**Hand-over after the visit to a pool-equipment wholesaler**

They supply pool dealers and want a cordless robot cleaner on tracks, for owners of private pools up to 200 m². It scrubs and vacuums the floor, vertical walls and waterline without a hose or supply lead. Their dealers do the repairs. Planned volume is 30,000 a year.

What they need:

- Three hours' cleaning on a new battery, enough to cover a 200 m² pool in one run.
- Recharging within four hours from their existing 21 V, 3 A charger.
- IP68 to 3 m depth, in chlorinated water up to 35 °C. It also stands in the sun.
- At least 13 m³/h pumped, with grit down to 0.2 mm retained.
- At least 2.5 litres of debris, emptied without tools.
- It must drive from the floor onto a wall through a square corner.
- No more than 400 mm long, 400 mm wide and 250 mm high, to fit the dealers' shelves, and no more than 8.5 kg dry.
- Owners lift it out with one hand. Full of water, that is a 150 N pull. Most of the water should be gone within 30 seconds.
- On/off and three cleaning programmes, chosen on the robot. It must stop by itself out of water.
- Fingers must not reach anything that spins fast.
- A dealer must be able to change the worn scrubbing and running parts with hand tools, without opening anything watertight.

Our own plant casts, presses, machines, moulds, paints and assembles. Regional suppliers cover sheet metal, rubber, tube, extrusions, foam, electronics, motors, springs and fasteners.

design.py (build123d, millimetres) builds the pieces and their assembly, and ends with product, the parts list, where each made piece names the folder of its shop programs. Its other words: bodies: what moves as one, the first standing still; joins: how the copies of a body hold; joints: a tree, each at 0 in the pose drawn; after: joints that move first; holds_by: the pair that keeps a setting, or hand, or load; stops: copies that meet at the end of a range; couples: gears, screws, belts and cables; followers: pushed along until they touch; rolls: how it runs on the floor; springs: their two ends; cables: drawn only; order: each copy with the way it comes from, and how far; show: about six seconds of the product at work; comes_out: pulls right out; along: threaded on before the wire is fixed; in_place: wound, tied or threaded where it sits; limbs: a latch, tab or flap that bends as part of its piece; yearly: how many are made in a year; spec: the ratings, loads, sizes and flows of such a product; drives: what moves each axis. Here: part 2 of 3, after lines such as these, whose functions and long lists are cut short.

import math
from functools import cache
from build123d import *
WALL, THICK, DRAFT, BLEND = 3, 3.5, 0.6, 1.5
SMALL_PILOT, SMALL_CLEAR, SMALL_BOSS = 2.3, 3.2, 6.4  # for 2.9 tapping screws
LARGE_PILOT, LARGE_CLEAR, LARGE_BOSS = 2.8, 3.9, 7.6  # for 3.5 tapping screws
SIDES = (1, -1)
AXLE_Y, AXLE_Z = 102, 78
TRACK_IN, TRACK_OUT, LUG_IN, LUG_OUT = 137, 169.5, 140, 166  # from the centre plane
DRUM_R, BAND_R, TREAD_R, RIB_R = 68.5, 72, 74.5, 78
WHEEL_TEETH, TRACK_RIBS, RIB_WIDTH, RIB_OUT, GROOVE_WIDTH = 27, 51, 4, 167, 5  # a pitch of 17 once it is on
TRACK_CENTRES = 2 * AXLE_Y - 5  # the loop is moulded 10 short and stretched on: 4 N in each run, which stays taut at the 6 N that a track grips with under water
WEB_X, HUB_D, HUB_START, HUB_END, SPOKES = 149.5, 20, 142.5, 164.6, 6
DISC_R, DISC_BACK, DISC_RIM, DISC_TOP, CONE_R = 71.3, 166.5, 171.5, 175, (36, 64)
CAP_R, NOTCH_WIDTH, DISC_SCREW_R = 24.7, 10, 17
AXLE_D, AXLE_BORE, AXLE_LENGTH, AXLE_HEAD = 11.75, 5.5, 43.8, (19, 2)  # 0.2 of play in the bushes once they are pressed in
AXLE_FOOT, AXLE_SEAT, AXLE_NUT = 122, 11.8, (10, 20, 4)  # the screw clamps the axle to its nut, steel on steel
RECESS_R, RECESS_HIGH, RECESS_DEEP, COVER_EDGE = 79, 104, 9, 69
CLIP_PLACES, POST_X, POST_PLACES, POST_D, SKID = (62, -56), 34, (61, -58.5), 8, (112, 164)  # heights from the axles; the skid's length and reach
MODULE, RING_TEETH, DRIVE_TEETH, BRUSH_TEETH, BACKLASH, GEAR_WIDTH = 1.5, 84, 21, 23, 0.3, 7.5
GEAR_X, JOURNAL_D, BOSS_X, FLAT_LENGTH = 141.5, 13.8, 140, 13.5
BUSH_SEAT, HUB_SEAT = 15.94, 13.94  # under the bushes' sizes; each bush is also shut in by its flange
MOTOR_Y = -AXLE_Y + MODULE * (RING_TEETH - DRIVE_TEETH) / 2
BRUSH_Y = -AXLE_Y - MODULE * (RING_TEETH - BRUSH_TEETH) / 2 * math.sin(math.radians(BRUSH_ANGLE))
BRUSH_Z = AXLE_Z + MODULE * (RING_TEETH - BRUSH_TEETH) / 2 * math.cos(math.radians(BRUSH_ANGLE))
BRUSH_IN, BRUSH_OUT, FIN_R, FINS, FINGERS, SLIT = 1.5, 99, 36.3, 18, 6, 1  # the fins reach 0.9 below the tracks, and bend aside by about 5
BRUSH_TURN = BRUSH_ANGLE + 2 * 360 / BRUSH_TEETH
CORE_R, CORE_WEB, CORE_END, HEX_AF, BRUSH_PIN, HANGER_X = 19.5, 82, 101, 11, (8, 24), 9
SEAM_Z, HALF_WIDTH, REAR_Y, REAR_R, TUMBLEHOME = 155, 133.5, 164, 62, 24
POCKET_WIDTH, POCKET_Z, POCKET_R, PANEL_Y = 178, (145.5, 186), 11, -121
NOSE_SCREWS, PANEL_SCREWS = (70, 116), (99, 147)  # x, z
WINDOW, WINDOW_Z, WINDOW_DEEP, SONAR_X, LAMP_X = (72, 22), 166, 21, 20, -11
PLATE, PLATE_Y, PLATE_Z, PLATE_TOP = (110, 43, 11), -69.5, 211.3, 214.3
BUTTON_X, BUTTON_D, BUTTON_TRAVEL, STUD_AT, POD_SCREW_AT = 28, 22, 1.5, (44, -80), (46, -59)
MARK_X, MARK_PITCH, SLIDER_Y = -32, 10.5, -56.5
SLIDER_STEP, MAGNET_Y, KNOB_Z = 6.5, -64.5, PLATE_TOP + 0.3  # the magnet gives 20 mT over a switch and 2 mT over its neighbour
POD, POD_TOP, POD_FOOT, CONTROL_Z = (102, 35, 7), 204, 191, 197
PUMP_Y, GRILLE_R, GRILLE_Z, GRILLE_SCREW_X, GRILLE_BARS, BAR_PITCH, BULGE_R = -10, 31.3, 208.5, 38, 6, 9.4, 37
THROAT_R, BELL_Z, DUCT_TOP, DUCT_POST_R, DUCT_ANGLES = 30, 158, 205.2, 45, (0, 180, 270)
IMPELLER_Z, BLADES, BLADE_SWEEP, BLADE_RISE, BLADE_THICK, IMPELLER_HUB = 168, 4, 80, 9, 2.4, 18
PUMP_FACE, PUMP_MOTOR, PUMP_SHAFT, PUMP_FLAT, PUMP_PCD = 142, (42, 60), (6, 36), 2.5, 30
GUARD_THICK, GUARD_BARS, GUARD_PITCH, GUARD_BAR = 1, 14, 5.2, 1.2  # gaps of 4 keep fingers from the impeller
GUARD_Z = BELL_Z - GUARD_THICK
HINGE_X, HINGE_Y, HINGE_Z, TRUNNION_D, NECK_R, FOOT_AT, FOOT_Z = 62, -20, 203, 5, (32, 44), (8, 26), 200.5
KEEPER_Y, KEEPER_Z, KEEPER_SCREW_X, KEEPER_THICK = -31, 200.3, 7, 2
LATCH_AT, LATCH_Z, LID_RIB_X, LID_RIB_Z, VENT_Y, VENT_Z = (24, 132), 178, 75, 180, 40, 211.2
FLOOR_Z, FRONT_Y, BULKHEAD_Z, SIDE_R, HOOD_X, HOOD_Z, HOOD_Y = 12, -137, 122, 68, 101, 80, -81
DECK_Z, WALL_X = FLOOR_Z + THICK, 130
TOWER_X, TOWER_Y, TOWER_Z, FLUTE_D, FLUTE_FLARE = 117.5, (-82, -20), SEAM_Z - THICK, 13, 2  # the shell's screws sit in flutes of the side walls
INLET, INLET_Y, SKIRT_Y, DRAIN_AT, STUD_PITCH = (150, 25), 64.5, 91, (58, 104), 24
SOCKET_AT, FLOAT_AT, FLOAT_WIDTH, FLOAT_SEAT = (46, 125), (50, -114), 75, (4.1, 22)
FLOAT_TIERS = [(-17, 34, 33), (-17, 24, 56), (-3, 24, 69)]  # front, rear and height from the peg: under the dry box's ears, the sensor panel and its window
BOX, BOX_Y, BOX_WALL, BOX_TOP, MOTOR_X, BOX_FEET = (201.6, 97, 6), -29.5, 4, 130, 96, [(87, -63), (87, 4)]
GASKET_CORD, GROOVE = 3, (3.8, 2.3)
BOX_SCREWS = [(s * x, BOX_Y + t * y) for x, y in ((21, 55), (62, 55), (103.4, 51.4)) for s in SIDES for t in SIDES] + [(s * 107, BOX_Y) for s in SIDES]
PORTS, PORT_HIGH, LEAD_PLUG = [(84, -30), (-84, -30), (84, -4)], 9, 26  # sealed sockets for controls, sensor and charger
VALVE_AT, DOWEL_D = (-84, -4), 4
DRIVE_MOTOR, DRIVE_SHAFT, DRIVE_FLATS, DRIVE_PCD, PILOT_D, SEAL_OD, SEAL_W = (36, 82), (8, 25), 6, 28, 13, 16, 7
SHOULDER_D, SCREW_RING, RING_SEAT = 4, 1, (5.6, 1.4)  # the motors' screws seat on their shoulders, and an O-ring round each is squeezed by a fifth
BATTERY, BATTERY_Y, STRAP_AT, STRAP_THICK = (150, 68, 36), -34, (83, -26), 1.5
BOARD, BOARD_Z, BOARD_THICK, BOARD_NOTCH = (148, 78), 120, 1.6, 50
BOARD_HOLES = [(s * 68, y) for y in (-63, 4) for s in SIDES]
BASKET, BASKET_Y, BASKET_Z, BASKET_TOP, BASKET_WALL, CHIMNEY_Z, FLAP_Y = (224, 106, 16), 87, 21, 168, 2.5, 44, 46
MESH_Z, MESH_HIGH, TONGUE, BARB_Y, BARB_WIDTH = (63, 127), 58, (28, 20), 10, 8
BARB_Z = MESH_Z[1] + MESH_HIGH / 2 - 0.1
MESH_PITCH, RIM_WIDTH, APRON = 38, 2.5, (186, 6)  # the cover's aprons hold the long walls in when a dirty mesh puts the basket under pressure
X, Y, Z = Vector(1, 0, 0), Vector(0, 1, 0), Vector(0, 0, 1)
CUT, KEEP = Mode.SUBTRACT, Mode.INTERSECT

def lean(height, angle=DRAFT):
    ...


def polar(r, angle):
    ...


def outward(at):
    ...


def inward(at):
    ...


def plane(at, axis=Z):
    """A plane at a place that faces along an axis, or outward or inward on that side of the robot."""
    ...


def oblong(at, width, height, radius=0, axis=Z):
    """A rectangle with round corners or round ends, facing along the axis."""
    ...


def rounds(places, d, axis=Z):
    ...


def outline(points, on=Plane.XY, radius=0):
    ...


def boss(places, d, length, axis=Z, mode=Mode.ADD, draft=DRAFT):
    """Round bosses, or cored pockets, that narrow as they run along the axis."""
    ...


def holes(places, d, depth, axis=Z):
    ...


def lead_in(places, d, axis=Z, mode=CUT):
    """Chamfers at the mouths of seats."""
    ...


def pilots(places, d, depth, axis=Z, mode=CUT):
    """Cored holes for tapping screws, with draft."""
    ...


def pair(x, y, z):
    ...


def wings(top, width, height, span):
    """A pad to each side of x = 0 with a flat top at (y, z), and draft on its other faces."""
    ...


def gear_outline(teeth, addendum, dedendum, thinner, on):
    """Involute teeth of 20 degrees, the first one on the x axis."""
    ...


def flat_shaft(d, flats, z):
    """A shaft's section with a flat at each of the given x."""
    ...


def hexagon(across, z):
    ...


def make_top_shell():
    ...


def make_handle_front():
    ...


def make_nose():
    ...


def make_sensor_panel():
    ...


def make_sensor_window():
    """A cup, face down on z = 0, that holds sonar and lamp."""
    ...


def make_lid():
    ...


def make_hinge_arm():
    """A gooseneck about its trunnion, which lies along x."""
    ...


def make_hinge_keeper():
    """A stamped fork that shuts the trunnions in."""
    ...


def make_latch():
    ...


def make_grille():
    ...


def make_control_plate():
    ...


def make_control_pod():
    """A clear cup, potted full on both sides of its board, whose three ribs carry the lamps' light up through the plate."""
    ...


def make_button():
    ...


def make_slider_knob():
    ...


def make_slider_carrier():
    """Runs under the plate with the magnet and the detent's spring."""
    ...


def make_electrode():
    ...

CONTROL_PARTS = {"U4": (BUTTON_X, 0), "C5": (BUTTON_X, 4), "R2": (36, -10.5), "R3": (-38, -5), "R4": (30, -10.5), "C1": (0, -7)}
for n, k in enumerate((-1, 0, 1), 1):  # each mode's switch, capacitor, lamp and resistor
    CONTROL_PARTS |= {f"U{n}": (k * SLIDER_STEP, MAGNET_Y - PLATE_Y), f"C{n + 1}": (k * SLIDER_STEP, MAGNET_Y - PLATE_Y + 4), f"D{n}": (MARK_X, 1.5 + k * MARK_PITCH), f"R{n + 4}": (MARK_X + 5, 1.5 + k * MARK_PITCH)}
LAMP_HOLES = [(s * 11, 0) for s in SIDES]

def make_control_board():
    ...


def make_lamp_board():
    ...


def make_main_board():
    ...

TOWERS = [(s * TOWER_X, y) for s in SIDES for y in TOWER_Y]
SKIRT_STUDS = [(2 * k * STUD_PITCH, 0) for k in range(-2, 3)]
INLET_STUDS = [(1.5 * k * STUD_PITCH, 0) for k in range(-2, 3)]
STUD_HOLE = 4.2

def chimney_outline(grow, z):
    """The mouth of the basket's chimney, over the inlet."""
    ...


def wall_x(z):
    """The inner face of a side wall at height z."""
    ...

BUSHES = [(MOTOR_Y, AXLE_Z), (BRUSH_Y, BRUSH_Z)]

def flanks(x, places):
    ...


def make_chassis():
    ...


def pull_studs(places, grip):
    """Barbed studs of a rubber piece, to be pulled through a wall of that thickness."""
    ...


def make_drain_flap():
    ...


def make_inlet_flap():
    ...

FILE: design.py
def make_vent_flap():
    """Air lifts it off the lid's vent, and the pump's suction shuts it."""
    with BuildPart() as piece:
        extrude(rounds([(0, 0, 0)], 14, -Z), 0.6)
        pull_studs([(0, 0)], WALL)
    return piece.part


def make_skirt():
    with BuildPart() as skirt:
        extrude(outline([(-5, 0), (5, 0), (5, -2), (7.5, -9.5), (6.3, -9.5), (2.8, -2), (-5, -2)], Plane.YZ), 104, both=True)
        pull_studs(SKIRT_STUDS, THICK)
    return skirt.part


def float_throat():
    """The way of the chassis' peg into its seat, from the float's front."""
    mouth = FLOAT_TIERS[0][0] - 3
    return extrude(outline([(-4.5, mouth), (4.5, mouth), (1.8, 0), (-1.8, 0)]), FLOAT_SEAT[1], taper=3, mode=Mode.PRIVATE)


def make_float():
    """Closed-cell foam. It slides forward under the sensor panel onto its peg, and the dry box shuts it in."""
    with BuildPart() as block:
        for front, rear, high in FLOAT_TIERS:
            with BuildPart() as tier:
                extrude(oblong((0, (front + rear) / 2, 0), FLOAT_WIDTH, rear - front, 6), high, taper=1.5)
                fillet(tier.faces().sort_by(Axis.Z)[-1].edges(), 3)
        boss([(0, 0, 0)], *FLOAT_SEAT, mode=CUT)
        add(float_throat(), mode=CUT)
    return block.part


# ---------------------------------------------------------------- running gear: each piece about its axle, z measured from the centre plane


@cache
def make_track():
    """At its moulded length, so it is drawn into the wheels at each end."""
    half, radius = TRACK_CENTRES / 2, (BAND_R + TREAD_R) / 2
    bend, stations = math.pi * radius, []
    for k in range(-(TRACK_RIBS // 2), TRACK_RIBS // 2 + 1):  # evenly spaced, from the middle of the upper run both ways round
        s, way = math.copysign(1, k), abs(k) * (4 * half + 2 * bend) / TRACK_RIBS
        wrapped = min(max(way - half, 0), bend)
        stations.append(Location((s * (half - abs(way - wrapped - half)), 0), 90 - s * math.degrees(wrapped / radius)))
    with BuildPart() as rib:
        extrude(oblong((TREAD_R - 0.5, 0, (LUG_IN + RIB_OUT) / 2), RIB_WIDTH + 0.8, RIB_OUT - LUG_IN - 0.4, 0, X), RIB_R - TREAD_R + 0.5, taper=8)
        fillet(rib.edges().filter_by(Axis.Y).group_by(Axis.X)[-1], 2.5)
    with BuildPart() as lugs:  # the teeth inside
        with BuildSketch(Plane.XY.offset(LUG_IN)):
            SlotCenterToCenter(TRACK_CENTRES, 2 * BAND_R + 1)
            SlotCenterToCenter(TRACK_CENTRES, 2 * DRUM_R, mode=CUT)
            with Locations(*stations):
                Polygon((DRUM_R - 1, -GROOVE_WIDTH / 2 - 1), (BAND_R + 1, -GROOVE_WIDTH / 2 + 0.3), (BAND_R + 1, GROOVE_WIDTH / 2 - 0.3), (DRUM_R - 1, GROOVE_WIDTH / 2 + 1), align=None, mode=CUT)
        extrude(amount=LUG_OUT - LUG_IN)
    with BuildPart() as track:
        with BuildSketch(Plane.XY.offset(TRACK_IN)):
            SlotCenterToCenter(TRACK_CENTRES, 2 * TREAD_R)
            SlotCenterToCenter(TRACK_CENTRES, 2 * BAND_R, mode=CUT)
        extrude(amount=TRACK_OUT - TRACK_IN)
        add(lugs.part)
        with Locations(*stations):
            add(rib.part)
    return track.part


DISC_SCREWS = [polar(DISC_SCREW_R, 60 + 120 * k) for k in range(3)]


def wheel(geared):
    """A spoked sprocket."""
    web, end, flange, bore, seat = WEB_X + THICK, DISC_BACK - 0.3, LUG_IN - 0.4, DRUM_R - 3.2, HUB_SEAT / 2
    with BuildPart() as piece:
        revolve(outline([(seat, HUB_START + 0.4), (7.4, HUB_START), (HUB_D / 2, HUB_START), (HUB_D / 2 + 0.1, WEB_X), (bore - 0.1, WEB_X), (bore + 0.1, TRACK_IN - 0.6), (BAND_R - 0.2, TRACK_IN - 0.6), (BAND_R - 0.2, flange), (DRUM_R, flange),
                         (DRUM_R - lean(end - flange), end), (bore + 0.2, end), (bore, web), (HUB_D / 2 + 0.2, web), (HUB_D / 2, HUB_END), (7.4, HUB_END), (seat, HUB_END - 0.4), (seat, HUB_END - 8), (6.6, HUB_END - 8), (6.5, WEB_X + THICK / 2),
                         (6.6, HUB_START + 8), (seat, HUB_START + 8)], Plane.XZ), Axis.Z)
        tooth = extrude(outline([(DRUM_R - 1, -2.7), (BAND_R - 0.4, -1.8), (BAND_R - 0.4, 1.8), (DRUM_R - 1, 2.7)], Plane.XY.offset(flange)), end - flange, taper=DRAFT, mode=Mode.PRIVATE)
        with PolarLocations(0, WHEEL_TEETH):
            add(tooth)
        spoke = extrude(oblong(((bore + HUB_D / 2) / 2, 0, web), bore - HUB_D / 2 + 2, 2.4), 10.4, taper=DRAFT, mode=Mode.PRIVATE)
        with PolarLocations(0, SPOKES):
            add(spoke)
        with BuildSketch(Plane.XY.offset(WEB_X)) as windows:
            with PolarLocations(0, SPOKES, 180 / SPOKES):
                Polygon((27, -8), (52, -20), (57, 0), (52, 20), (27, 8), align=None)
            fillet(windows.vertices(), 3)
        extrude(amount=THICK, mode=CUT)
        boss([(*p, web) for p in DISC_SCREWS], SMALL_BOSS + 0.3, DISC_BACK - web)
        pilots([(*p, DISC_BACK) for p in DISC_SCREWS], SMALL_PILOT, DISC_BACK - web, -Z)
        if geared:
            with BuildSketch(Plane.XY.offset(GEAR_X)):
                Circle(bore + 1)
                add(gear_outline(RING_TEETH, 1.25, 0.85, -BACKLASH / 2, Plane.XY), mode=CUT)
            extrude(amount=WEB_X - GEAR_X)
    return piece.part


@cache
def make_drive_wheel():
    return wheel(True)


@cache
def make_idler_wheel():
    return wheel(False)


@cache
def make_wheel_disc():
    seat, floor = CAP_R + 0.3, DISC_BACK + WALL
    with BuildPart() as disc:
        revolve(outline([(11, DISC_BACK), (seat + 3.6, DISC_BACK), (seat + 3.7, DISC_TOP - WALL), (CONE_R[0], DISC_TOP - WALL), (CONE_R[1], DISC_RIM - WALL), (DISC_R - 2.4, DISC_RIM - WALL), (DISC_R - 2.3, DISC_BACK),
                         (DISC_R, DISC_BACK), (DISC_R - 0.1, DISC_RIM - 0.7), (DISC_R - 0.8, DISC_RIM), (CONE_R[1], DISC_RIM), (CONE_R[0], DISC_TOP), (seat + 0.1, DISC_TOP), (seat, floor), (11, floor)], Plane.XZ), Axis.Z)
        with BuildSketch(Plane.XY.offset(DISC_TOP - 3)):  # three notches, in which a blade frees the cap's hooks
            with PolarLocations(seat + 0.3, 3):
                Rectangle(4, NOTCH_WIDTH)
        extrude(amount=3, mode=CUT)
        with BuildSketch(Plane.XY.offset(DISC_BACK)):  # windows for its hooks
            with PolarLocations(seat - 2.8, 3):
                Rectangle(4, 8)
        extrude(amount=WALL, mode=CUT)
        holes([(*p, DISC_BACK) for p in DISC_SCREWS], SMALL_CLEAR, WALL)
    return disc.part


@cache
def make_hub_cap():
    floor, under, reach = DISC_BACK + WALL, DISC_TOP - 2, CAP_R - 0.6
    hook = [(reach - 1.1, under + 0.5), (reach - 0.9, DISC_BACK - 2.6), (reach - 0.1, DISC_BACK - 2.6), (reach + 0.6, DISC_BACK - 0.9), (reach + 0.6, DISC_BACK - 0.1), (reach, DISC_BACK - 0.1), (reach, under + 0.5)]
    with BuildPart() as cap:
        revolve(outline([(0, DISC_TOP), (CAP_R - 0.4, DISC_TOP), (CAP_R, DISC_TOP - 0.4), (CAP_R, under), (0, under)], Plane.XZ), Axis.Z)
        finger = extrude(outline(hook, Plane.XZ), 3.5, both=True, mode=Mode.PRIVATE)
        with PolarLocations(0, 3):
            add(finger)
        boss([(*polar(CAP_R - 2.2, 120 * k + t * 35), under) for k in range(3) for t in SIDES], 2.2, under - floor, -Z)  # feet
    return cap.part


def waist(radius, height, z, corner):
    """The shape that is left between two circles about the axles."""
    with BuildSketch(Plane.XY.offset(z)) as sketch:
        Rectangle(2 * AXLE_Y - 40, height)
        with Locations(*pair(AXLE_Y, 0, 0)):
            Circle(radius, mode=CUT)
        fillet(sketch.vertices(), corner)
    return sketch.sketch.face()


@cache
def make_side_cover():
    """Drawn with y upward."""
    back, slope = DISC_RIM - WALL, 20
    with BuildPart() as cover:
        extrude(waist(DISC_R + 0.9, 2 * COVER_EDGE, back, 0.8), WALL)  # the track's teeth show above and below it
        extrude(waist(RECESS_R - 2, RECESS_HIGH + 4, back, 8), RECESS_DEEP, dir=-Z, taper=slope)
        extrude(waist(RECESS_R, RECESS_HIGH, DISC_RIM, 7), RECESS_DEEP, dir=-Z, taper=slope, mode=CUT)
        fillet([edge for edge in cover.edges(Select.LAST) if abs((edge @ 0).Z - (edge @ 1).Z) < 0.1], BLEND)
        for y, post_y in zip(CLIP_PLACES, POST_PLACES):  # two long hooks, and four posts that stand in sockets
            t, catch = math.copysign(1, y), wall_x(AXLE_Z + y) - 0.1
            arm = [(y - t * 0.7, back), (y + t * 2.7, back), (y + t * 2.2, catch), (y + t * 3.2, catch), (y + t * 3.2, catch - 0.6), (y + t * 1.2, catch - 3.6), (y - t * 0.1, catch - 3.6)]
            hook = extrude(outline(arm, Plane.YZ), 8, both=True, mode=Mode.PRIVATE)
            add(hook & extrude(oblong((0, y, back), 15, 20, 0, -Z), 50, taper=DRAFT, mode=Mode.PRIVATE))
            places = pair(POST_X, post_y, back)
            length = back - wall_x(AXLE_Z + post_y) - THICK - 0.05
            boss(places, POST_D, length, -Z)
            boss([(x, v, back - length) for x, v, z in places], 4.4, length, mode=CUT)
    return cover.part


SIDE_FLOAT_X = DISC_RIM - WALL - RECESS_DEEP


def make_side_float():
    with BuildPart() as block:  # closed-cell foam behind the side cover
        extrude(waist(BAND_R + 1.5, RECESS_HIGH, SIDE_FLOAT_X, 3), SIDE_FLOAT_X - HALF_WIDTH - 0.5, dir=-Z, taper=1.5)
    return block.part


AXLE_PROFILE = [(AXLE_BORE / 2, 0), (AXLE_D / 2 - 0.5, 0), (AXLE_D / 2, 0.5), (AXLE_D / 2, AXLE_LENGTH), (AXLE_HEAD[0] / 2 - 0.3, AXLE_LENGTH), (AXLE_HEAD[0] / 2, AXLE_LENGTH + 0.3),
                (AXLE_HEAD[0] / 2, AXLE_LENGTH + AXLE_HEAD[1]), (AXLE_BORE / 2, AXLE_LENGTH + AXLE_HEAD[1])]


def make_stub_axle():
    with BuildPart() as axle:
        revolve(outline(AXLE_PROFILE, Plane.XZ), Axis.Z)
    return axle.part


def pinion(teeth, start, floor, hollow=8):
    """A pinion on a hollow shaft that runs in the side wall's bush."""
    top = GEAR_X + GEAR_WIDTH
    with BuildPart() as piece:
        extrude(gear_outline(teeth, 1, 1.25, BACKLASH / 2, Plane.XY.offset(GEAR_X)), GEAR_WIDTH)
        revolve(outline([(JOURNAL_D / 2, top), (MODULE * teeth / 2 - 4.6, top), (MODULE * teeth / 2 - 4.7, GEAR_X + WALL), (JOURNAL_D / 2 + 0.1, GEAR_X + WALL)], Plane.XZ), Axis.Z, mode=CUT)
        boss([(0, 0, GEAR_X)], JOURNAL_D, GEAR_X - start, -Z)
        boss([(0, 0, top)], hollow, top - floor, -Z, CUT)
    return piece.part


@cache
def make_drive_pinion():
    """It floats on the shaft's two flats, behind a shoulder screw, and lines itself up with its bush."""
    end, play = MOTOR_X + DRIVE_SHAFT[1], 0.6
    with BuildPart() as piece:
        add(pinion(DRIVE_TEETH, end - FLAT_LENGTH, end + THICK, 8.4))
        extrude(flat_shaft(DRIVE_SHAFT[0] + play, [s * (DRIVE_FLATS + play) / 2 for s in SIDES], end - FLAT_LENGTH), FLAT_LENGTH, taper=DRAFT, mode=CUT)
        holes([(0, 0, end)], SHOULDER_D + play, THICK)
    return piece.part


@cache
def make_brush_pinion():
    start = CORE_WEB + THICK
    with BuildPart() as piece:
        add(pinion(BRUSH_TEETH, BRUSH_OUT + 0.2, BRUSH_OUT + 0.2))
        extrude(hexagon(HEX_AF, BRUSH_OUT + 0.2), BRUSH_OUT + 0.2 - start, dir=-Z, taper=DRAFT)
        boss([(0, 0, BRUSH_OUT + 0.2)], 8 - 2 * lean(GEAR_X + GEAR_WIDTH - BRUSH_OUT - 0.2), BRUSH_OUT + 0.2 - start - WALL, -Z, CUT)
        holes([(0, 0, start)], SMALL_CLEAR, WALL)
    return piece.part


def core_r(z):
    return CORE_R - lean(BRUSH_OUT - z)


def core_keys():
    key = extrude(oblong((CORE_R - 0.5, 0, CORE_END), 2.8, 3.6, 0, -Z), 42, taper=DRAFT, mode=Mode.PRIVATE)
    return [key.rotate(Axis.Z, 120 * k) for k in range(3)]


@cache
def make_brush_core():
    web = CORE_WEB + THICK
    with BuildPart() as core:
        revolve(outline([(core_r(BRUSH_IN), BRUSH_IN), (core_r(CORE_END), CORE_END), (CORE_R - 2.6, CORE_END), (CORE_R - 2.8, web), (8.6, web), (8.4, BRUSH_OUT), (0, BRUSH_OUT), (0, BRUSH_IN), (5.8, BRUSH_IN), (5.8 + lean(CORE_WEB - 10), CORE_WEB - 8),
                         (6.7, CORE_WEB), (core_r(BRUSH_IN) - 1.6 - lean(CORE_WEB), CORE_WEB), (core_r(BRUSH_IN) - 1.6, BRUSH_IN)], Plane.XZ), Axis.Z)
        add(core_keys())
        extrude(hexagon(HEX_AF + 0.15, BRUSH_OUT), BRUSH_OUT - web, dir=-Z, taper=DRAFT, mode=CUT)
        boss([(0, 0, BRUSH_IN)], BRUSH_PIN[0] + 0.4, BRUSH_PIN[1] / 2 + 0.3 - BRUSH_IN, mode=CUT)  # runs on the centre pin, and its floor keeps that in place
        boss([(0, 0, BRUSH_IN)], BRUSH_PIN[0] - 1.2, CORE_WEB - 6 - BRUSH_IN, mode=CUT)
        holes([(0, 0, web)], SMALL_PILOT, 10, -Z)
    return core.part


@cache
def make_brush_sleeve():
    length, root = BRUSH_OUT - BRUSH_IN, CORE_R + 2.2
    with BuildPart() as sleeve:
        with BuildSketch(Plane.XY.offset(BRUSH_IN)):
            Circle(root)
            with PolarLocations(0, FINS):
                Polygon((root - 1, -1.1), (FIN_R, -0.5), (FIN_R, 0.5), (root - 1, 1.1), align=None)
        extrude(amount=length)
        with BuildSketch(Plane.XZ):  # slits between the fingers, as wide as the blades of the mould's splits
            with Locations(*[(FIN_R, BRUSH_IN + k * length / FINGERS) for k in range(1, FINGERS)]):
                Rectangle(2 * (FIN_R - root - 2), SLIT)
        revolve(axis=Axis.Z, mode=CUT)
        boss([(0, 0, BRUSH_OUT)], 2 * CORE_R - 1, length, -Z, CUT)  # stretched over the core
        add(core_keys(), mode=CUT)
    return sleeve.part


@cache
def make_brush_hanger():
    """A fork about the brush axis, which lies along x. The centre pin snaps into it from below, so the brush comes out with the hull shut."""
    top, neck = HOOD_Z - BRUSH_Z, BRUSH_PIN[0] / 2 - 0.4
    with BuildPart() as hanger:
        with BuildSketch(Plane.YZ):
            Circle(10)
            Polygon((-10, 0), (10, 0), (8, top), (-8, top), align=None)
            Circle(BRUSH_PIN[0] / 2 + 0.05, mode=CUT)
            Polygon((neck, 0), (-neck, 0), (-neck, -3), (-neck - 2.5, -10), (neck + 2.5, -10), (neck, -3), align=None, mode=CUT)
            with Locations((0, 10)):
                SlotCenterToCenter(20, 4, rotation=90, mode=CUT)
        extrude(amount=1.2, both=True)
        wings((0, top), 6, 6.6, HANGER_X + 3.3)
        holes(pair(HANGER_X, 0, top), SMALL_PILOT, 6.6, -Z)
        extrude(oblong((0, 0, top), 12, 2.4, 0, -Z), 4.6, taper=1, mode=CUT)
    return hanger.part


# ---------------------------------------------------------------- dry box and pump

COVER_TOP, BOX_FLOOR = BOX_TOP + BOX_WALL, DECK_Z + BOX_WALL
STRAP_Z = BOX_FLOOR + BATTERY[2] + 2.2
DRIVE_SCREWS = [polar(DRIVE_PCD / 2, 45 + 90 * k) for k in range(4)]
PUMP_SCREWS = [polar(PUMP_PCD / 2, 45 + 90 * k) for k in range(4)]
DUCT_POSTS = [polar(DUCT_POST_R, angle) for angle in DUCT_ANGLES]
SEAL_X, SEAL_Z, MOTOR_WALL = MOTOR_X + 3, PUMP_FACE + 3, 5


def sealed_holes(places, axis):
    """Holes for a motor's shoulder screws, from the wet face inward, with the seats of their O-rings."""
    holes(places, SHOULDER_D + 0.1, MOTOR_WALL + 0.5, axis)
    holes(places, *RING_SEAT, axis)


def box_outline(z, grow, axis=Z):
    return oblong((0, BOX_Y, z), BOX[0] + 2 * grow, BOX[1] + 2 * grow, max(BOX[2] + grow, 1), axis)


def flange_outline(z):
    with BuildSketch(Plane.XY.offset(z)) as sketch:
        add(box_outline(0, 4.8))
        with Locations(*BOX_SCREWS):
            Circle(4.6)
    return sketch.sketch.face()


@cache
def make_dry_box():
    height, flange, motor = BOX_TOP - DECK_Z, 4.4, BUSHES[:1]
    with BuildPart() as box:
        extrude(box_outline(BOX_TOP, 0, -Z), height, taper=DRAFT)
        extrude(flange_outline(BOX_TOP - flange), flange, taper=DRAFT)
        boss([(*p, BOX_TOP - flange) for p in BOX_SCREWS], LARGE_BOSS, 8, -Z)
        extrude(box_outline(BOX_TOP, -BOX_WALL, -Z), height - BOX_WALL, taper=DRAFT, mode=CUT)
        with BuildSketch(Plane.XY.offset(BOX_TOP - GROOVE[1])):
            add(box_outline(0, GROOVE[0] / 2 + 0.5))
            add(box_outline(0, 0.5 - GROOVE[0] / 2), mode=CUT)
        extrude(amount=GROOVE[1], mode=CUT)
        pilots([(*p, BOX_TOP) for p in BOX_SCREWS], LARGE_PILOT, 10.5, -Z)
        extrude([oblong(p, 5.6, 46, 0, outward) for t in SIDES for p in pair(MOTOR_X, MOTOR_Y + t * DRIVE_SCREWS[0][0], AXLE_Z - 9)], 1)  # upright lands for the motors' faces
        boss(flanks(MOTOR_X + 2, motor), DRIVE_MOTOR[0], MOTOR_WALL - 2, outward)
        boss(flanks(SEAL_X, motor), SEAL_OD + 4.6, SEAL_W + 0.5, outward)
        holes(flanks(SEAL_X, motor), SEAL_OD, SEAL_W + 1, outward)
        lead_in(flanks(SEAL_X + SEAL_W + 0.5, motor), SEAL_OD, inward)
        holes(flanks(MOTOR_X - 1, motor), PILOT_D + 0.1, 5, outward)
        sealed_holes(flanks(MOTOR_X + MOTOR_WALL, [(MOTOR_Y + y, AXLE_Z + z) for y, z in DRIVE_SCREWS]), inward)
        boss([p for foot in BOX_FEET for p in pair(*foot, BOX_FLOOR)], LARGE_BOSS + 0.4, 9.5)
        pilots([p for foot in BOX_FEET for p in pair(*foot, DECK_Z)], LARGE_PILOT, 10.8)
        boss(pair(*STRAP_AT, BOX_FLOOR), SMALL_BOSS + 1.2, STRAP_Z - BOX_FLOOR)
        pilots(pair(*STRAP_AT, STRAP_Z), SMALL_PILOT, 9.5, -Z)
        boss(pair(*STRAP_AT, DECK_Z), DOWEL_D, STRAP_Z - DECK_Z - 11.5, mode=CUT)  # they take the chassis' dowels
        lead_in(pair(*STRAP_AT, DECK_Z), DOWEL_D)
        ribs = [oblong(p, 2.6, 26) for p in pair(BATTERY[0] / 2 + 1.7, BATTERY_Y - 14, BOX_FLOOR)]  # round the battery
        ahead, behind = [[oblong(p, 2.6, k) for p in pair(45, BATTERY_Y + t * (BATTERY[1] / 2 + 0.4 + k / 2), BOX_FLOOR)] for t, k in ((-1, 5.5), (1, 15.5))]
        extrude(ribs + ahead, 14, taper=DRAFT)
        extrude(behind, 3, taper=DRAFT)  # low, so that the pack swings out behind the drive motors
        extrude([oblong((x, BOX_Y + BOX[1] / 2 + 0.4, BOX_TOP - 3), 4, 7.4, 0, -Z) for x in (-82, -41, 0, 41, 82)], height - 3, taper=DRAFT)  # stiffen the rear wall
    return box.part


@cache
def make_box_gasket():
    with BuildPart() as gasket:
        path = box_outline(0, 0.5).outer_wire()
        sweep(Face(Wire.make_circle(GASKET_CORD / 2, Plane(path @ 0, z_dir=path % 0))), path)
    return gasket.part


@cache
def make_box_cover():
    axis, turret = (0, PUMP_Y), PUMP_MOTOR[0] + 2
    with BuildPart() as cover:
        extrude(flange_outline(BOX_TOP), BOX_WALL, taper=DRAFT)
        extrude(box_outline(BOX_TOP, -BOX_WALL - 0.3, -Z), 3, taper=5)  # pilot lip
        extrude(box_outline(BOX_TOP - 3, -BOX_WALL - 2.2), 3, taper=5, mode=CUT)
        boss([(*axis, COVER_TOP)], turret + 7, PUMP_FACE + BOX_WALL - COVER_TOP, draft=1)
        boss([(*axis, BOX_TOP - 4)], turret, PUMP_FACE - BOX_TOP + 4, mode=CUT, draft=1)
        boss([(*axis, SEAL_Z)], SEAL_OD + 5.4, SEAL_W + 1.2)  # up to 3.8 below the guard, so no finger reaches the shaft
        holes([(*axis, SEAL_Z)], SEAL_OD, SEAL_W + 1.7)
        lead_in([(*axis, SEAL_Z + SEAL_W + 1.2)], SEAL_OD, -Z)
        holes([(*axis, PUMP_FACE)], PILOT_D + 0.1, 4)
        boss([(x, PUMP_Y + y, PUMP_FACE + BOX_WALL) for x, y in PUMP_SCREWS], 8, MOTOR_WALL - BOX_WALL)
        sealed_holes([(x, PUMP_Y + y, PUMP_FACE + MOTOR_WALL) for x, y in PUMP_SCREWS], -Z)
        boss([(x, PUMP_Y + y, COVER_TOP) for x, y in DUCT_POSTS], SMALL_BOSS + 1, GUARD_Z - COVER_TOP)
        pilots([(x, PUMP_Y + y, GUARD_Z) for x, y in DUCT_POSTS], SMALL_PILOT, 10, -Z)
        boss([(x, PUMP_Y + y, BOX_TOP) for x, y in DUCT_POSTS], 3.6, GUARD_Z - BOX_TOP - 12, mode=CUT)
        boss([(*p, BOX_TOP) for p in BOARD_HOLES], SMALL_BOSS, BOX_TOP - BOARD_Z, -Z)
        pilots([(*p, BOARD_Z) for p in BOARD_HOLES], SMALL_PILOT, BOX_TOP - BOARD_Z)
        holes([(*p, BOX_TOP) for p in (*PORTS, VALVE_AT)], 12.2, BOX_WALL)
        holes([(*p, BOX_TOP) for p in BOX_SCREWS], LARGE_CLEAR, BOX_WALL)
    return cover.part


STRAP = (2 * STRAP_AT[0] + 14, 24, 3)

def make_battery_strap():
    with BuildPart() as strap:
        extrude(oblong((0, 0, 0), *STRAP), STRAP_THICK)
        holes(pair(STRAP_AT[0], 0, 0), SMALL_CLEAR, STRAP_THICK)
    return strap.part


PAD, PAD_THICK = (130, 24, 3), 3


def make_battery_pad():
    with BuildPart() as pad:
        extrude(oblong((0, 0, 0), *PAD), PAD_THICK)
    return pad.part


DUCT_BORE = [(THROAT_R + 8, BELL_Z), (THROAT_R + 2.3, BELL_Z + 2.6), (THROAT_R + 0.2, BELL_Z + 9), (THROAT_R, BELL_Z + 24), (GRILLE_R + 0.4, DUCT_TOP - 4), (GRILLE_R + 0.5, DUCT_TOP)]


@cache
def make_duct():
    with BuildPart() as duct:
        with BuildSketch(Plane.XZ):
            with BuildLine():
                ThreePointArc(*DUCT_BORE[:3])
                Polyline(*DUCT_BORE[2:], (GRILLE_R + 2, DUCT_TOP), (GRILLE_R + 2.5, BELL_Z + 9), (THROAT_R + 6, BELL_Z + 4), (THROAT_R + 11, BELL_Z + WALL), (THROAT_R + 11, BELL_Z), DUCT_BORE[0])
            make_face()
        revolve(axis=Axis.Z)
        with BuildSketch(Plane.XY.offset(BELL_Z)):
            for angle in DUCT_ANGLES:
                with Locations(polar(DUCT_POST_R - 1, angle)):
                    RectangleRounded(11, 11, 3, rotation=angle)
        extrude(amount=WALL)
        holes([(*p, BELL_Z) for p in DUCT_POSTS], SMALL_CLEAR, WALL)
    return duct.part


@cache
def make_impeller_guard():
    """A stamped plate across the duct's mouth, clamped between the duct and its posts."""
    mouth = DUCT_BORE[0][0]
    with BuildPart() as guard:
        with BuildSketch(Plane.XY):
            Circle(THROAT_R + 11)
            for angle in DUCT_ANGLES:
                with Locations(polar(DUCT_POST_R - 1, angle)):
                    RectangleRounded(11, 11, 3, rotation=angle)
        extrude(amount=GUARD_THICK)
        with BuildSketch(Plane.XY):  # the gaps: what bars, web and middle leave of the mouth
            Circle(mouth)
            Rectangle(3, 2 * mouth, mode=CUT)
            Rectangle(14, 3 * GUARD_PITCH, mode=CUT)
            for k in range(GUARD_BARS):
                with Locations((0, (k - (GUARD_BARS - 1) / 2) * GUARD_PITCH)):
                    Rectangle(2 * mouth, GUARD_BAR, mode=CUT)
        extrude(amount=GUARD_THICK, mode=CUT)
        holes([(0, 0, 0)], PUMP_SHAFT[0] + 3, GUARD_THICK)
        holes([(*p, 0) for p in DUCT_POSTS], SMALL_CLEAR, GUARD_THICK)
    return guard.part


def blade_section(angle, inner, outer, low, high):
    rise = BLADE_RISE * angle / BLADE_SWEEP
    return outline([(inner, low + rise), (outer, low + rise), (outer, high + rise), (inner, high + rise)], Plane.XZ.rotated((0, 0, -angle)))


def under_blades(inner):
    """The room below the middle of each blade."""
    ramp = Solid.make_loft([blade_section(BLADE_SWEEP * k / 8, inner, THROAT_R + 4, -BLADE_RISE - 5, BLADE_THICK / 2).outer_wire() for k in range(9)])
    return [ramp.rotate(Axis.Z, 360 * k / BLADES) for k in range(BLADES)]


@cache
def make_impeller():
    """About the pump's axis, with z = 0 at the blades' leading edges."""
    seat, r = PUMP_FACE + PUMP_SHAFT[1] - IMPELLER_Z, IMPELLER_HUB / 2
    with BuildPart() as blade:
        loft([blade_section(BLADE_SWEEP * k / 8, r - 1, THROAT_R - 0.8, 0.7 * (k in (0, 8)), BLADE_THICK - 0.7 * (k in (0, 8))) for k in range(9)])
    with BuildPart() as impeller:
        revolve(outline([(0, -1), (r + 0.2, -1), (r, BLADE_RISE + 3), (r - 2.5, BLADE_RISE + 5), (3.6, BLADE_RISE + 5), (3.5, seat + WALL), (0, seat + WALL)], Plane.XZ), Axis.Z)
        add(under_blades(r - 1), mode=CUT)  # there the hub's draft is the other way
        boss([(0, 0, seat + WALL)], IMPELLER_HUB - 0.2, seat + WALL + 1, -Z, draft=0.8)
        with PolarLocations(0, BLADES):
            add(blade.part)
        revolve(outline([(5, -1), (r - 2, -1), (r - 2.3, seat + 2), (5.3, seat + 2)], Plane.XZ), Axis.Z, mode=CUT)  # cored out
        extrude(flat_shaft(PUMP_SHAFT[0] + 0.26, [PUMP_FLAT + 0.13], -1), seat + 1, taper=DRAFT, mode=CUT)
        holes([(0, 0, seat)], 3.3, WALL)
    return impeller.part


# ---------------------------------------------------------------- basket


def basket_outline(z, inset, axis=Z):
    inset += lean(BASKET_TOP - z)
    return oblong((0, BASKET_Y, z), BASKET[0] - 2 * inset, BASKET[1] - 2 * inset, BASKET[2] - inset, axis)


@cache
def chimney(grow, low):
    with BuildPart() as body:
        extrude(chimney_outline(grow, low), CHIMNEY_Z - BASKET_WALL + grow - low, taper=1)
    return body.part


@cache
def make_basket():
    height, side, rib_top = BASKET_TOP - BASKET_Z, BASKET[1] / 2, BASKET_TOP - APRON[1] - 0.5
    rib_edge = [(side - 2, BASKET_Z), (side + RIM_WIDTH, BASKET_Z + 12), (side + RIM_WIDTH, rib_top)]
    with BuildPart() as ribs:  # one up each bar of the long walls, with a sloping foot
        extrude([oblong(((k + 0.5) * MESH_PITCH, BASKET_Y + t * (side - 2), BASKET_TOP / 2), WALL, BASKET_TOP, 0, t * Y) for k in range(-2, 2) for t in SIDES], 6, taper=1)
        extrude(outline([(BASKET_Y + t * y, z) for t in SIDES for y, z in rib_edge[::t]], Plane.YZ), BASKET[0] / 2, both=True, mode=KEEP)
    with BuildPart() as basket:
        extrude(basket_outline(BASKET_TOP, -RIM_WIDTH, -Z), WALL)
        extrude([oblong(p, 8, TONGUE[0] + 2, 0, -Z) for p in pair(BASKET[0] / 2 + 2, BASKET_Y, BASKET_TOP)], WALL, mode=CUT)  # the rim is left out under the cover's tongues
        extrude(oblong((0, BASKET_Y, BASKET_TOP), APRON[0] + 1, 2 * BASKET[1], 0, -Z), WALL, mode=CUT)  # and under its aprons
        extrude(basket_outline(BASKET_TOP, 0, -Z), height, taper=DRAFT)
        add(ribs.part)
        extrude(basket_outline(BASKET_TOP, BASKET_WALL, -Z), height - BASKET_WALL, taper=DRAFT, mode=CUT)
        for z in MESH_Z:  # windows for the mesh
            extrude([oblong((k * MESH_PITCH, BASKET_Y, z), 33, MESH_HIGH, 3, Y) for k in range(-2, 3)], 70, both=True, mode=CUT)
            extrude([oblong((0, BASKET_Y + t * 18.5, z), 32, MESH_HIGH, 3, X) for t in SIDES], 130, both=True, mode=CUT)
        add(chimney(BASKET_WALL, BASKET_Z))
        add(chimney(0, BASKET_Z - 1), mode=CUT)
        extrude(oblong((0, INLET_Y + 1, CHIMNEY_Z), *INLET, 4, -Z), 3, mode=CUT)
        holes([(x, FLAP_Y, CHIMNEY_Z) for x, y in INLET_STUDS], STUD_HOLE, 3, -Z)
    return basket.part


@cache
def make_filter_mesh():
    low, high = BASKET_Z + 8, BASKET_TOP - 7
    with BuildPart() as mesh:
        extrude(basket_outline(high, BASKET_WALL, -Z), high - low, taper=DRAFT)
        extrude(basket_outline(high, BASKET_WALL + 0.3, -Z), high - low, taper=DRAFT, mode=CUT)
    return mesh.part


def barb_windows():
    """Tapered slots through the cover and down each tongue, in which the mould reaches the backs of the barbs."""
    slot = [(-1.7, BASKET_TOP + WALL), (0.45, BASKET_TOP + WALL), (0.2, BARB_Z), (-1.45, BARB_Z)]
    return [extrude(outline([(s * (BASKET[0] / 2 + x), z) for x, z in slot], Plane.XZ.offset(-BASKET_Y)), TONGUE[0] / 2 + 0.5, both=True, mode=Mode.PRIVATE) for s in SIDES]


@cache
def make_basket_cover():
    edge, top, tip = BASKET[0] / 2, BASKET_TOP + WALL, BASKET_TOP - TONGUE[1]
    tongue = [(0.2, BASKET_TOP), (2.2, BASKET_TOP), (1.9, tip), (1, tip), (0.35, tip + 3), (0.2, BARB_Z)]
    barb = [(0.5, BARB_Z), (-0.9, BARB_Z), (-0.9, BARB_Z - 0.6), (0.5, BARB_Z - 4.6)]
    apron = [(0.3, 0), (RIM_WIDTH, 0), (RIM_WIDTH - 0.1, APRON[1]), (1.4, APRON[1]), (0.4, APRON[1] - 1.5)]
    with BuildPart() as cover:
        extrude(basket_outline(BASKET_TOP, -RIM_WIDTH), WALL)
        extrude(basket_outline(BASKET_TOP, BASKET_WALL + 0.3, -Z), 5, taper=3)
        extrude(basket_outline(BASKET_TOP - 5, BASKET_WALL + 2), 5, taper=3, mode=CUT)
        extrude(oblong((0, BASKET_Y - 12, top), 100, 2.6, 2), 18, taper=1)  # grip
        extrude([oblong((s * 50, BASKET_Y - 12, top), 2.6, 22) for s in SIDES], 18, taper=1)
        extrude(oblong((0, BASKET_Y - 12, top), 2 * LID_RIB_X + 18, 2.6, 2), LID_RIB_Z - 0.5 - top, taper=1)  # the grip runs on under the lid's ribs
        for t in SIDES:  # each long wall stands in a groove between lip and apron
            extrude(outline([(BASKET_Y + t * (BASKET[1] / 2 + y), BASKET_TOP - z) for y, z in apron], Plane.YZ), APRON[0] / 2, both=True)
        for s in SIDES:  # a tongue at each end, whose two barbs catch in the basket's windows
            extrude(oblong((s * (edge + 2), BASKET_Y, BASKET_TOP), 6, TONGUE[0] + 16, 2), WALL)
            extrude(outline([(s * (edge + x), z) for x, z in tongue], Plane.XZ.offset(-BASKET_Y)), TONGUE[0] / 2, both=True)
            for y in (BASKET_Y - BARB_Y, BASKET_Y + BARB_Y):
                extrude(outline([(s * (edge + x), z) for x, z in barb], Plane.XZ.offset(-y)), BARB_WIDTH / 2, both=True)
        add(barb_windows(), mode=CUT)
    return cover.part




def turned(profile):
    with BuildPart() as piece:
        revolve(outline(profile, Plane.XZ), Axis.Z)
    return piece.part


def sleeve(inner, outer, low, high):
    return turned([(inner / 2, low), (outer / 2, low), (outer / 2, high), (inner / 2, high)])


@cache
def screw(d, length, head, high, point):
    """A pan head with its cross recess; the head bears on z = 0."""
    with BuildPart() as piece:
        add(turned([(0, -length), (0.1 * d if point > 1 else d / 2 - point, -length), (d / 2, point - length), (d / 2, 0), (head / 2, 0), (head / 2, 0.55 * high), (0.33 * head, high), (0, high)]))
        with BuildSketch(Plane.XY.offset(0.35 * high)):
            Rectangle(0.5 * head, 0.13 * head)
            Rectangle(0.13 * head, 0.5 * head)
        extrude(amount=high, mode=CUT)
    return piece.part


def tapping(d, length):
    return screw(d, length, 1.9 * d, 0.83 * d, 0.8 * d)


def shoulder_screw(length, thread=6):
    """M3, with a head of 7; the head's underside is at z = 0."""
    with BuildPart() as piece:
        add(screw(3, length + thread, 7, 3, 0.36))
        extrude(rounds([(0, 0, 0)], SHOULDER_D, -Z), length)
    return piece.part


def make_screw_ring():
    with BuildPart() as ring:
        Torus((SHOULDER_D + SCREW_RING) / 2, SCREW_RING / 2)
    return ring.part


def make_axle_nut():
    wide, high, thick = AXLE_NUT
    with BuildPart() as nut:
        extrude(oblong((0, 0, 0), high, wide, 1), thick)
        holes([(0, 0, 0)], 5, thick)
    return nut.part


def make_brush_pin():
    r, length = BRUSH_PIN[0] / 2, BRUSH_PIN[1]
    return turned([(0, 0), (r - 0.4, 0), (r, 0.8), (r, length - 0.8), (r - 0.4, length), (0, length)])


def make_relief_valve():
    with BuildPart() as valve:
        add(turned([(0, -9), (6, -9), (6, 0), (7.5, 0), (7.5, 1), (7, 1), (7, 7), (6, 8), (0, 8)]))
        extrude(hexagon(15, 1), 3)
        holes([(0, 0, -9)], 6, 12)
    return valve.part


def make_bush(bore, length, flange):
    return turned([(bore / 2, 1), (flange / 2, 1), (flange / 2, 0), (bore / 2 + 1, 0), (bore / 2 + 1, 1.3 - length), (bore / 2 + 0.7, 1 - length), (bore / 2, 1 - length)])


def make_shaft_seal(d):
    r, h = d / 2, (SEAL_OD + 0.3 - d) / 2  # its rubber coat is 0.3 over the bore
    section = [(0.93, 0), (1, 0.1), (1, 0.9), (0.93, 1), (0.76, 1), (0.72, 0.28), (0.5, 0.28), (0.5, 0.85), (0.3, 0.95), (0, 0.72), (0.25, 0.35), (0, 0.1), (0, 0.04), (0.3, 0)]
    return turned([(r + a * h, b * SEAL_W) for a, b in section])


def make_motor(size, shaft, screws):
    """Its face on z = 0, the pilot and the shaft toward +z."""
    d, length = size
    with BuildPart() as motor:
        add(turned([(0, -length), (d / 2 - 1, -length), (d / 2, 1 - length), (d / 2, -0.5), (d / 2 - 0.5, 0), (PILOT_D / 2, 0), (PILOT_D / 2, 2), (shaft[0] / 2 + 0.02, 2), (shaft[0] / 2 + 0.02, -15), (0, -15)]))
        holes([(*p, 0) for p in screws], 3, 7.5, -Z)
    return motor.part


def make_motor_shaft(shaft, flats):
    d, length = shaft
    with BuildPart() as piece:
        add(turned([(0, -14.9), (d / 2, -14.9), (d / 2, length - 0.5), (d / 2 - 0.5, length), (0, length)]))
        extrude([oblong((x + math.copysign(d / 2, x), 0, length - FLAT_LENGTH - 0.5), d, d) for x in flats], FLAT_LENGTH + 0.5, mode=CUT)
        holes([(0, 0, length)], 3, 8, -Z)
    return piece.part


def make_battery():
    with BuildPart() as pack:
        extrude(oblong((-BATTERY[0] / 2, 0, BATTERY[2] / 2), BATTERY[1], BATTERY[2], 3, X), BATTERY[0])
        fillet(pack.edges().filter_by(Axis.X, reverse=True), 2)
    return pack.part


def make_desiccant():
    with BuildPart() as sachet:
        extrude(oblong((0, 0, 0), 80, 22, 3), 4.5)
        fillet(sachet.faces().sort_by(Axis.Z)[-1].edges(), 2)
    return sachet.part


def make_port():
    with BuildPart() as socket:
        add(turned([(0, -9), (6, -9), (6, 0), (7.5, 0), (7.5, 1), (5.5, 1), (5.5, PORT_HIGH), (4, PORT_HIGH), (4, PORT_HIGH - 7.5), (0, PORT_HIGH - 7.5)]))
        extrude(hexagon(15, 1), 3)
        holes([(0, 0, PORT_HIGH)], 8, 7.5, -Z)
    return socket.part


def make_lead_plug():
    return turned([(0, -6), (4, -6), (4, 0), (5, 0), (5, 8), (4.6, 8.4), (4.6, 19), (3.2, LEAD_PLUG), (0, LEAD_PLUG)])


def make_panel_nut():
    with BuildPart() as nut:
        extrude(hexagon(16, 0), 4)
        holes([(0, 0, 0)], 12, 4)
    return nut.part


def make_socket():
    with BuildPart() as socket:
        add(turned([(0, -16), (4.5, -16), (4.5, -10), (6, -10), (6, 0), (8.5, 0), (8.5, 2), (5.5, 2), (5.5, 7), (4, 7), (4, -3), (0, -3)]))
        extrude(rounds(pair(1.8, 0, -3), 1.5), 6)
    return socket.part


def make_socket_cap():
    return turned([(0, 9), (7.5, 9), (8, 8.5), (8, 2), (4.9, 2), (4.9, 7), (0, 7)])


def make_window_potting(thick=6.7):
    with BuildPart() as resin:
        extrude(oblong((0, 0, 0), *WINDOW_RESIN), thick, taper=DRAFT)
        holes([(*WINDOW_LEAD, 0)], 5, thick)
    return resin.part


def make_pod_potting():
    """It fills the pod on both sides of the board, and buries the parts, the screws and the electrodes' shanks."""
    low, top = POD_FOOT + 0.5, POD_TOP - 2
    with BuildPart() as resin:
        extrude(oblong((0, PLATE_Y, low), *POD_RESIN), top - low, taper=DRAFT)
        add([make_control_pod(), Pos(0, PLATE_Y, CONTROL_Z) * make_control_board()], mode=CUT)
        extrude([oblong((x, PLATE_Y + y, CONTROL_Z), 3.2, 3.2) for x, y in CONTROL_PARTS.values()], BOARD_THICK + 1.4, mode=CUT)  # each part's room is drawn as a block
        holes(pair(*POD_SCREW_AT, CONTROL_Z), 5.6, 2.5, -Z)
        holes(pair(*POD_SCREW_AT, CONTROL_Z), SMALL_CLEAR + 0.3, top - CONTROL_Z)
        holes(pair(*STUD_AT, top), 2.7, top - CONTROL_Z + 1.8, -Z)
        holes([(POD_LEAD[0], PLATE_Y + POD_LEAD[1], CONTROL_Z)], 5, CONTROL_Z - low, -Z)
    return resin.part


def make_ball():
    with BuildPart() as ball:
        Sphere(1.5)
    return ball.part


# ---------------------------------------------------------------- assembly

POD_RESIN, WINDOW_RESIN = (POD[0] - 3.5, POD[1] - 3.5, POD[2] - 1.75), (WINDOW[0] - 3.1, WINDOW[1] - 3.1, 20)
POD_LEAD, WINDOW_LEAD = (12, 0), (LAMP_X, 0)
BALL_Z, LATCH_SWING = POD_TOP + 0.82, 7
BUTTON_SPRING, DETENT_SPRING = (12, 0.7, 8), (3, 0.4, 9.45)  # outside, wire, fitted length


def make_button_spring():
    outer, wire, length = BUTTON_SPRING
    return sleeve(outer - 2 * wire, outer, 0, length)


def make_detent_spring():
    outer, wire, length = DETENT_SPRING
    return sleeve(outer - 2 * wire, outer, 0, length)


def at(place, axis=Z, turn=0):
    return Location(plane(place, axis)) * Rot(0, 0, turn)


def axle(s, y, z=AXLE_Z, x=0, turn=0):
    """A piece on a cross axis of side s: its z outward, its x upward, then turned so far toward the nose."""
    return Location(Plane((s * x, y, z), Z, s * X)) * Rot(0, 0, s * turn)


def flank(s):
    return Location(Plane((0, 0, AXLE_Z), s * Y, s * X))


def copies(name, *numbers):
    return [f"{name}-{n}" for n in numbers]


def run(name, first, last):
    return copies(name, *range(first, last + 1))


def put(names, way, travel):
    return {"put": [names] if isinstance(names, str) else names, "from": list(way), "travel": travel}


def base(name):
    return {"put": [name]}


WHEELS = [(s, t * AXLE_Y) for t in (-1, 1) for s in SIDES]  # front left, front right, rear left, rear right
WINDOW_AT = Location(Plane((0, PANEL_Y, WINDOW_Z), X, Y))
SOCKET_PLACE = Location(Plane((SOCKET_AT[0], REAR_Y - lean(SEAM_Z - SOCKET_AT[1]), SOCKET_AT[1]), X, (0, 1, -lean(1))))

if __name__ == "__main__":
    small, large, long_large = tapping(2.9, 9.5), tapping(3.5, 13), tapping(3.5, 16)
    sealing, screw_ring, pinion_screw, magnet = shoulder_screw(MOTOR_WALL), make_screw_ring(), shoulder_screw(4), sleeve(0, 4, 0, 2)
    drive_motor, drive_shaft = make_motor(DRIVE_MOTOR, DRIVE_SHAFT, DRIVE_SCREWS), make_motor_shaft(DRIVE_SHAFT, [s * DRIVE_FLATS / 2 for s in SIDES])
    wheel_bush, pinion_bush, panel_nut, port, lead_plug = make_bush(12, 9, 20), make_bush(14, 12, 22), make_panel_nut(), make_port(), make_lead_plug()
    stub_axle, axle_screw, axle_nut, drive_seal = make_stub_axle(), screw(5, 50, 9.5, 3.7, 0.6), make_axle_nut(), make_shaft_seal(DRIVE_SHAFT[0])
    drain_flap, float_block, keeper, electrode = make_drain_flap(), make_float(), make_hinge_keeper(), make_electrode()
    long_small, lamp_screw, side_float = tapping(2.9, 13), tapping(2.2, 6.5), make_side_float()
    motor_screws = [axle(s, MOTOR_Y, x=MOTOR_X + MOTOR_WALL) * Pos(*p) for s in SIDES for p in DRIVE_SCREWS] + [Pos(x, PUMP_Y + y, PUMP_FACE + MOTOR_WALL) for x, y in PUMP_SCREWS]
    assembly = Compound(children=[
        Pos() * make_chassis(),  # Chassis-1
        Pos() * make_nose(),  # Nose-1
        Pos() * make_handle_front(),  # Handle front-1
        Pos() * make_top_shell(),  # Top shell-1
        Pos() * make_sensor_panel(),  # Sensor panel-1
        WINDOW_AT * make_sensor_window(),  # Sensor window-1
        WINDOW_AT * Pos(SONAR_X, 0, 1.8) * sleeve(0, 16, 0, 12),  # Sonar-1
        WINDOW_AT * Pos(LAMP_X, 0, 9 + BOARD_THICK) * Rot(180, 0, 0) * make_lamp_board(),  # Lamp board-1
        *[WINDOW_AT * Pos(LAMP_X + x, y, 9 + BOARD_THICK) * lamp_screw for x, y in LAMP_HOLES],  # Lamp screw
        WINDOW_AT * Pos(0, 0, WINDOW_DEEP - 0.5) * Rot(180, 0, 0) * make_window_potting(),  # Window potting-1
        Pos(0, PUMP_Y, GRILLE_Z) * make_grille(),  # Grille-1
        Pos() * make_lid(),  # Lid-1
        Pos(0, VENT_Y, VENT_Z) * Rot(0, 180, 0) * make_vent_flap(),  # Vent flap-1
        Pos() * make_latch(),  # Latch-1
        *[Pos(s * HINGE_X, HINGE_Y, HINGE_Z) * make_hinge_arm() for s in SIDES],  # Hinge arm
        *[Pos(s * HINGE_X, KEEPER_Y, KEEPER_Z - KEEPER_THICK) * keeper for s in SIDES],  # Hinge keeper
        Pos() * make_control_plate(),  # Control plate-1
        Pos() * make_control_pod(),  # Control pod-1
        Pos(0, PLATE_Y, CONTROL_Z) * make_control_board(),  # Control board-1
        Pos() * make_pod_potting(),  # Pod potting-1
        *[at(p, -Z) * long_small for p in pair(*POD_SCREW_AT, CONTROL_Z)],  # Pod screw
        *[Pos(*p) * electrode for p in pair(*STUD_AT, PLATE_TOP - 1)],  # Electrode
        Pos(BUTTON_X, PLATE_Y, 0) * make_button(),  # Button-1
        Pos(BUTTON_X, PLATE_Y, POD_TOP) * make_button_spring(),  # Button spring-1
        Pos(0, SLIDER_Y, KNOB_Z) * make_slider_knob(),  # Slider knob-1
        Pos(0, SLIDER_Y, 0) * make_slider_carrier(),  # Slider carrier-1
        Pos(0, SLIDER_Y, BALL_Z) * make_ball(),  # Detent ball-1
        Pos(0, SLIDER_Y, BALL_Z + 1.03) * make_detent_spring(),  # Detent spring-1
        Pos(BUTTON_X, PLATE_Y, POD_TOP + BUTTON_TRAVEL + 1.3) * magnet,  # Magnet-1
        Pos(0, MAGNET_Y, POD_TOP + 0.4) * magnet,  # Magnet-2
        Pos() * make_dry_box(),  # Dry box-1
        Pos() * make_box_cover(),  # Box cover-1
        Pos(0, 0, BOX_TOP - GROOVE[1] + GASKET_CORD / 2) * make_box_gasket(),  # Box gasket-1
        Pos(0, BATTERY_Y, BOX_FLOOR) * make_battery(),  # Battery-1
        Pos(0, STRAP_AT[1], BOX_FLOOR + BATTERY[2]) * make_battery_pad(),  # Battery pad-1
        Pos(0, STRAP_AT[1], STRAP_Z + STRAP_THICK) * make_desiccant(),  # Desiccant-1
        Pos(0, STRAP_AT[1], STRAP_Z) * make_battery_strap(),  # Battery strap-1
        Pos(0, BOX_Y, BOARD_Z) * Rot(0, 180, 0) * make_main_board(),  # Main board-1
        Pos(*PORTS[0], COVER_TOP) * port,  # Signal socket-1
        Pos(*PORTS[1], COVER_TOP) * port,  # Sensor socket-1
        Pos(*PORTS[2], COVER_TOP) * port,  # Power socket-1
        Pos(*PORTS[0], COVER_TOP + PORT_HIGH) * lead_plug,  # Signal plug-1
        Pos(*PORTS[1], COVER_TOP + PORT_HIGH) * lead_plug,  # Sensor plug-1
        Pos(*PORTS[2], COVER_TOP + PORT_HIGH) * lead_plug,  # Power plug-1
        Pos(*VALVE_AT, COVER_TOP) * make_relief_valve(),  # Relief valve-1
        *[at((*p, BOX_TOP), -Z, 30) * panel_nut for p in (*PORTS, VALVE_AT)],  # Panel nut
        SOCKET_PLACE * make_socket(),  # Charging socket-1
        SOCKET_PLACE * make_socket_cap(),  # Socket cap-1
        SOCKET_PLACE * Pos(0, 0, -THICK) * Rot(180, 0, 0) * panel_nut,  # Panel nut-5
        Pos(0, PUMP_Y, PUMP_FACE) * make_motor(PUMP_MOTOR, PUMP_SHAFT, PUMP_SCREWS),  # Pump motor-1
        Pos(0, PUMP_Y, PUMP_FACE) * make_motor_shaft(PUMP_SHAFT, [PUMP_FLAT]),  # Pump shaft-1
        Pos(0, PUMP_Y, SEAL_Z) * make_shaft_seal(PUMP_SHAFT[0]),  # Pump seal-1
        Pos(0, PUMP_Y, GUARD_Z) * make_impeller_guard(),  # Impeller guard-1
        Pos(0, PUMP_Y, IMPELLER_Z) * make_impeller(),  # Impeller-1
        Pos(0, PUMP_Y, 0) * make_duct(),  # Duct-1
        *[axle(s, MOTOR_Y, x=MOTOR_X) * drive_motor for s in SIDES],  # Drive motor
        *[axle(s, MOTOR_Y, x=MOTOR_X, turn=-90) * drive_shaft for s in SIDES],  # Drive shaft
        *[axle(s, MOTOR_Y, x=SEAL_X) * drive_seal for s in SIDES],  # Drive seal
        *[axle(s, MOTOR_Y, turn=-90) * make_drive_pinion() for s in SIDES],  # Drive pinion
        *[axle(s, BRUSH_Y, BRUSH_Z, turn=BRUSH_TURN) * make_brush_pinion() for s in SIDES],  # Brush pinion
        *[axle(s, BRUSH_Y, BRUSH_Z, turn=BRUSH_TURN) * make_brush_core() for s in SIDES],  # Brush core
        *[axle(s, BRUSH_Y, BRUSH_Z, turn=BRUSH_TURN) * make_brush_sleeve() for s in SIDES],  # Brush sleeve
        Pos(0, BRUSH_Y, BRUSH_Z) * make_brush_hanger(),  # Brush hanger-1
        at((-BRUSH_PIN[1] / 2, BRUSH_Y, BRUSH_Z), X) * make_brush_pin(),  # Brush pin-1
        *[axle(s, y, z, BOSS_X) * pinion_bush for y, z in ((MOTOR_Y, AXLE_Z), (BRUSH_Y, BRUSH_Z)) for s in SIDES],  # Pinion bush
        *[axle(s, y) * make_drive_wheel() for s, y in WHEELS[:2]],  # Drive wheel
        *[axle(s, y) * make_idler_wheel() for s, y in WHEELS[2:]],  # Idler wheel
        *[axle(s, y) * place * wheel_bush for s, y in WHEELS for place in (Pos(0, 0, HUB_END), Pos(0, 0, HUB_START) * Rot(180, 0, 0))],  # Wheel bush
        *[axle(s, y, x=AXLE_FOOT) * stub_axle for s, y in WHEELS],  # Stub axle
        *[axle(s, y, x=AXLE_FOOT + AXLE_LENGTH + AXLE_HEAD[1]) * axle_screw for s, y in WHEELS],  # Axle screw
        *[axle(s, y, x=AXLE_FOOT - AXLE_NUT[2]) * axle_nut for s, y in WHEELS],  # Axle nut
        *[axle(s, y) * make_wheel_disc() for s, y in WHEELS],  # Wheel disc
        *[axle(s, y) * make_hub_cap() for s, y in WHEELS],  # Hub cap
        *[flank(s) * make_track() for s in SIDES],  # Track
        *[flank(s) * make_side_cover() for s in SIDES],  # Side cover
        *[flank(s) * side_float for s in SIDES],  # Side float
        *[Pos(*p) * drain_flap for p in pair(*DRAIN_AT, FLOOR_Z)],  # Drain flap
        Pos(0, SKIRT_Y, FLOOR_Z) * make_skirt(),  # Skirt-1
        *[Pos(*p) * float_block for p in pair(*FLOAT_AT, HOOD_Z + WALL)],  # Float
        Pos() * make_basket(),  # Basket-1
        Pos() * make_filter_mesh(),  # Filter mesh-1
        Pos() * make_basket_cover(),  # Basket cover-1
        Pos(0, FLAP_Y, CHIMNEY_Z) * Rot(0, 180, 0) * make_inlet_flap(),  # Inlet flap-1
        *[axle(s, y) * Pos(*p, DISC_BACK + WALL) * long_small for s, y in WHEELS for p in DISC_SCREWS],  # Disc screw
        *[axle(s, BRUSH_Y, BRUSH_Z, CORE_WEB + THICK + WALL) * long_small for s in SIDES],  # Brush screw
        *[Pos(*p) * small for p in pair(HANGER_X, BRUSH_Y, HOOD_Z + WALL)],  # Hanger screw
        *[Pos(*p) * small for p in pair(GRILLE_SCREW_X, PUMP_Y, GRILLE_Z + 2.2)],  # Grille screw
        *[at((s * HINGE_X + t * KEEPER_SCREW_X, KEEPER_Y, KEEPER_Z - KEEPER_THICK), -Z) * small for s in SIDES for t in SIDES],  # Hinge screw
        *[at((s * HINGE_X + t * FOOT_AT[0], FOOT_AT[1], FOOT_Z - 3), -Z) * small for s in SIDES for t in SIDES],  # Hinge screw
        *[at(p, -Z) * long_small for p in pair(*LATCH_AT, LATCH_Z - WALL)],  # Latch screw
        *[Pos(*p) * small for p in pair(*STRAP_AT, STRAP_Z + STRAP_THICK)],  # Strap screw
        *[at((*p, BOARD_Z - BOARD_THICK), -Z) * small for p in BOARD_HOLES],  # Board screw
        *[Pos(x, PUMP_Y + y, BELL_Z + WALL) * long_small for x, y in DUCT_POSTS],  # Duct screw
        *[Pos(*p, COVER_TOP) * large for p in BOX_SCREWS],  # Cover screw
        *[at((s * x, y, FLOOR_Z), -Z) * large for x, y in BOX_FEET for s in SIDES],  # Box screw
        *[at((*p, TOWER_Z), -Z) * long_large for p in TOWERS],  # Shell screw
        *[at(p, Y) * long_large for p in pair(NOSE_SCREWS[0], FRONT_Y + 2.4 + lean(BULKHEAD_Z - NOSE_SCREWS[1]), NOSE_SCREWS[1])],  # Nose screw
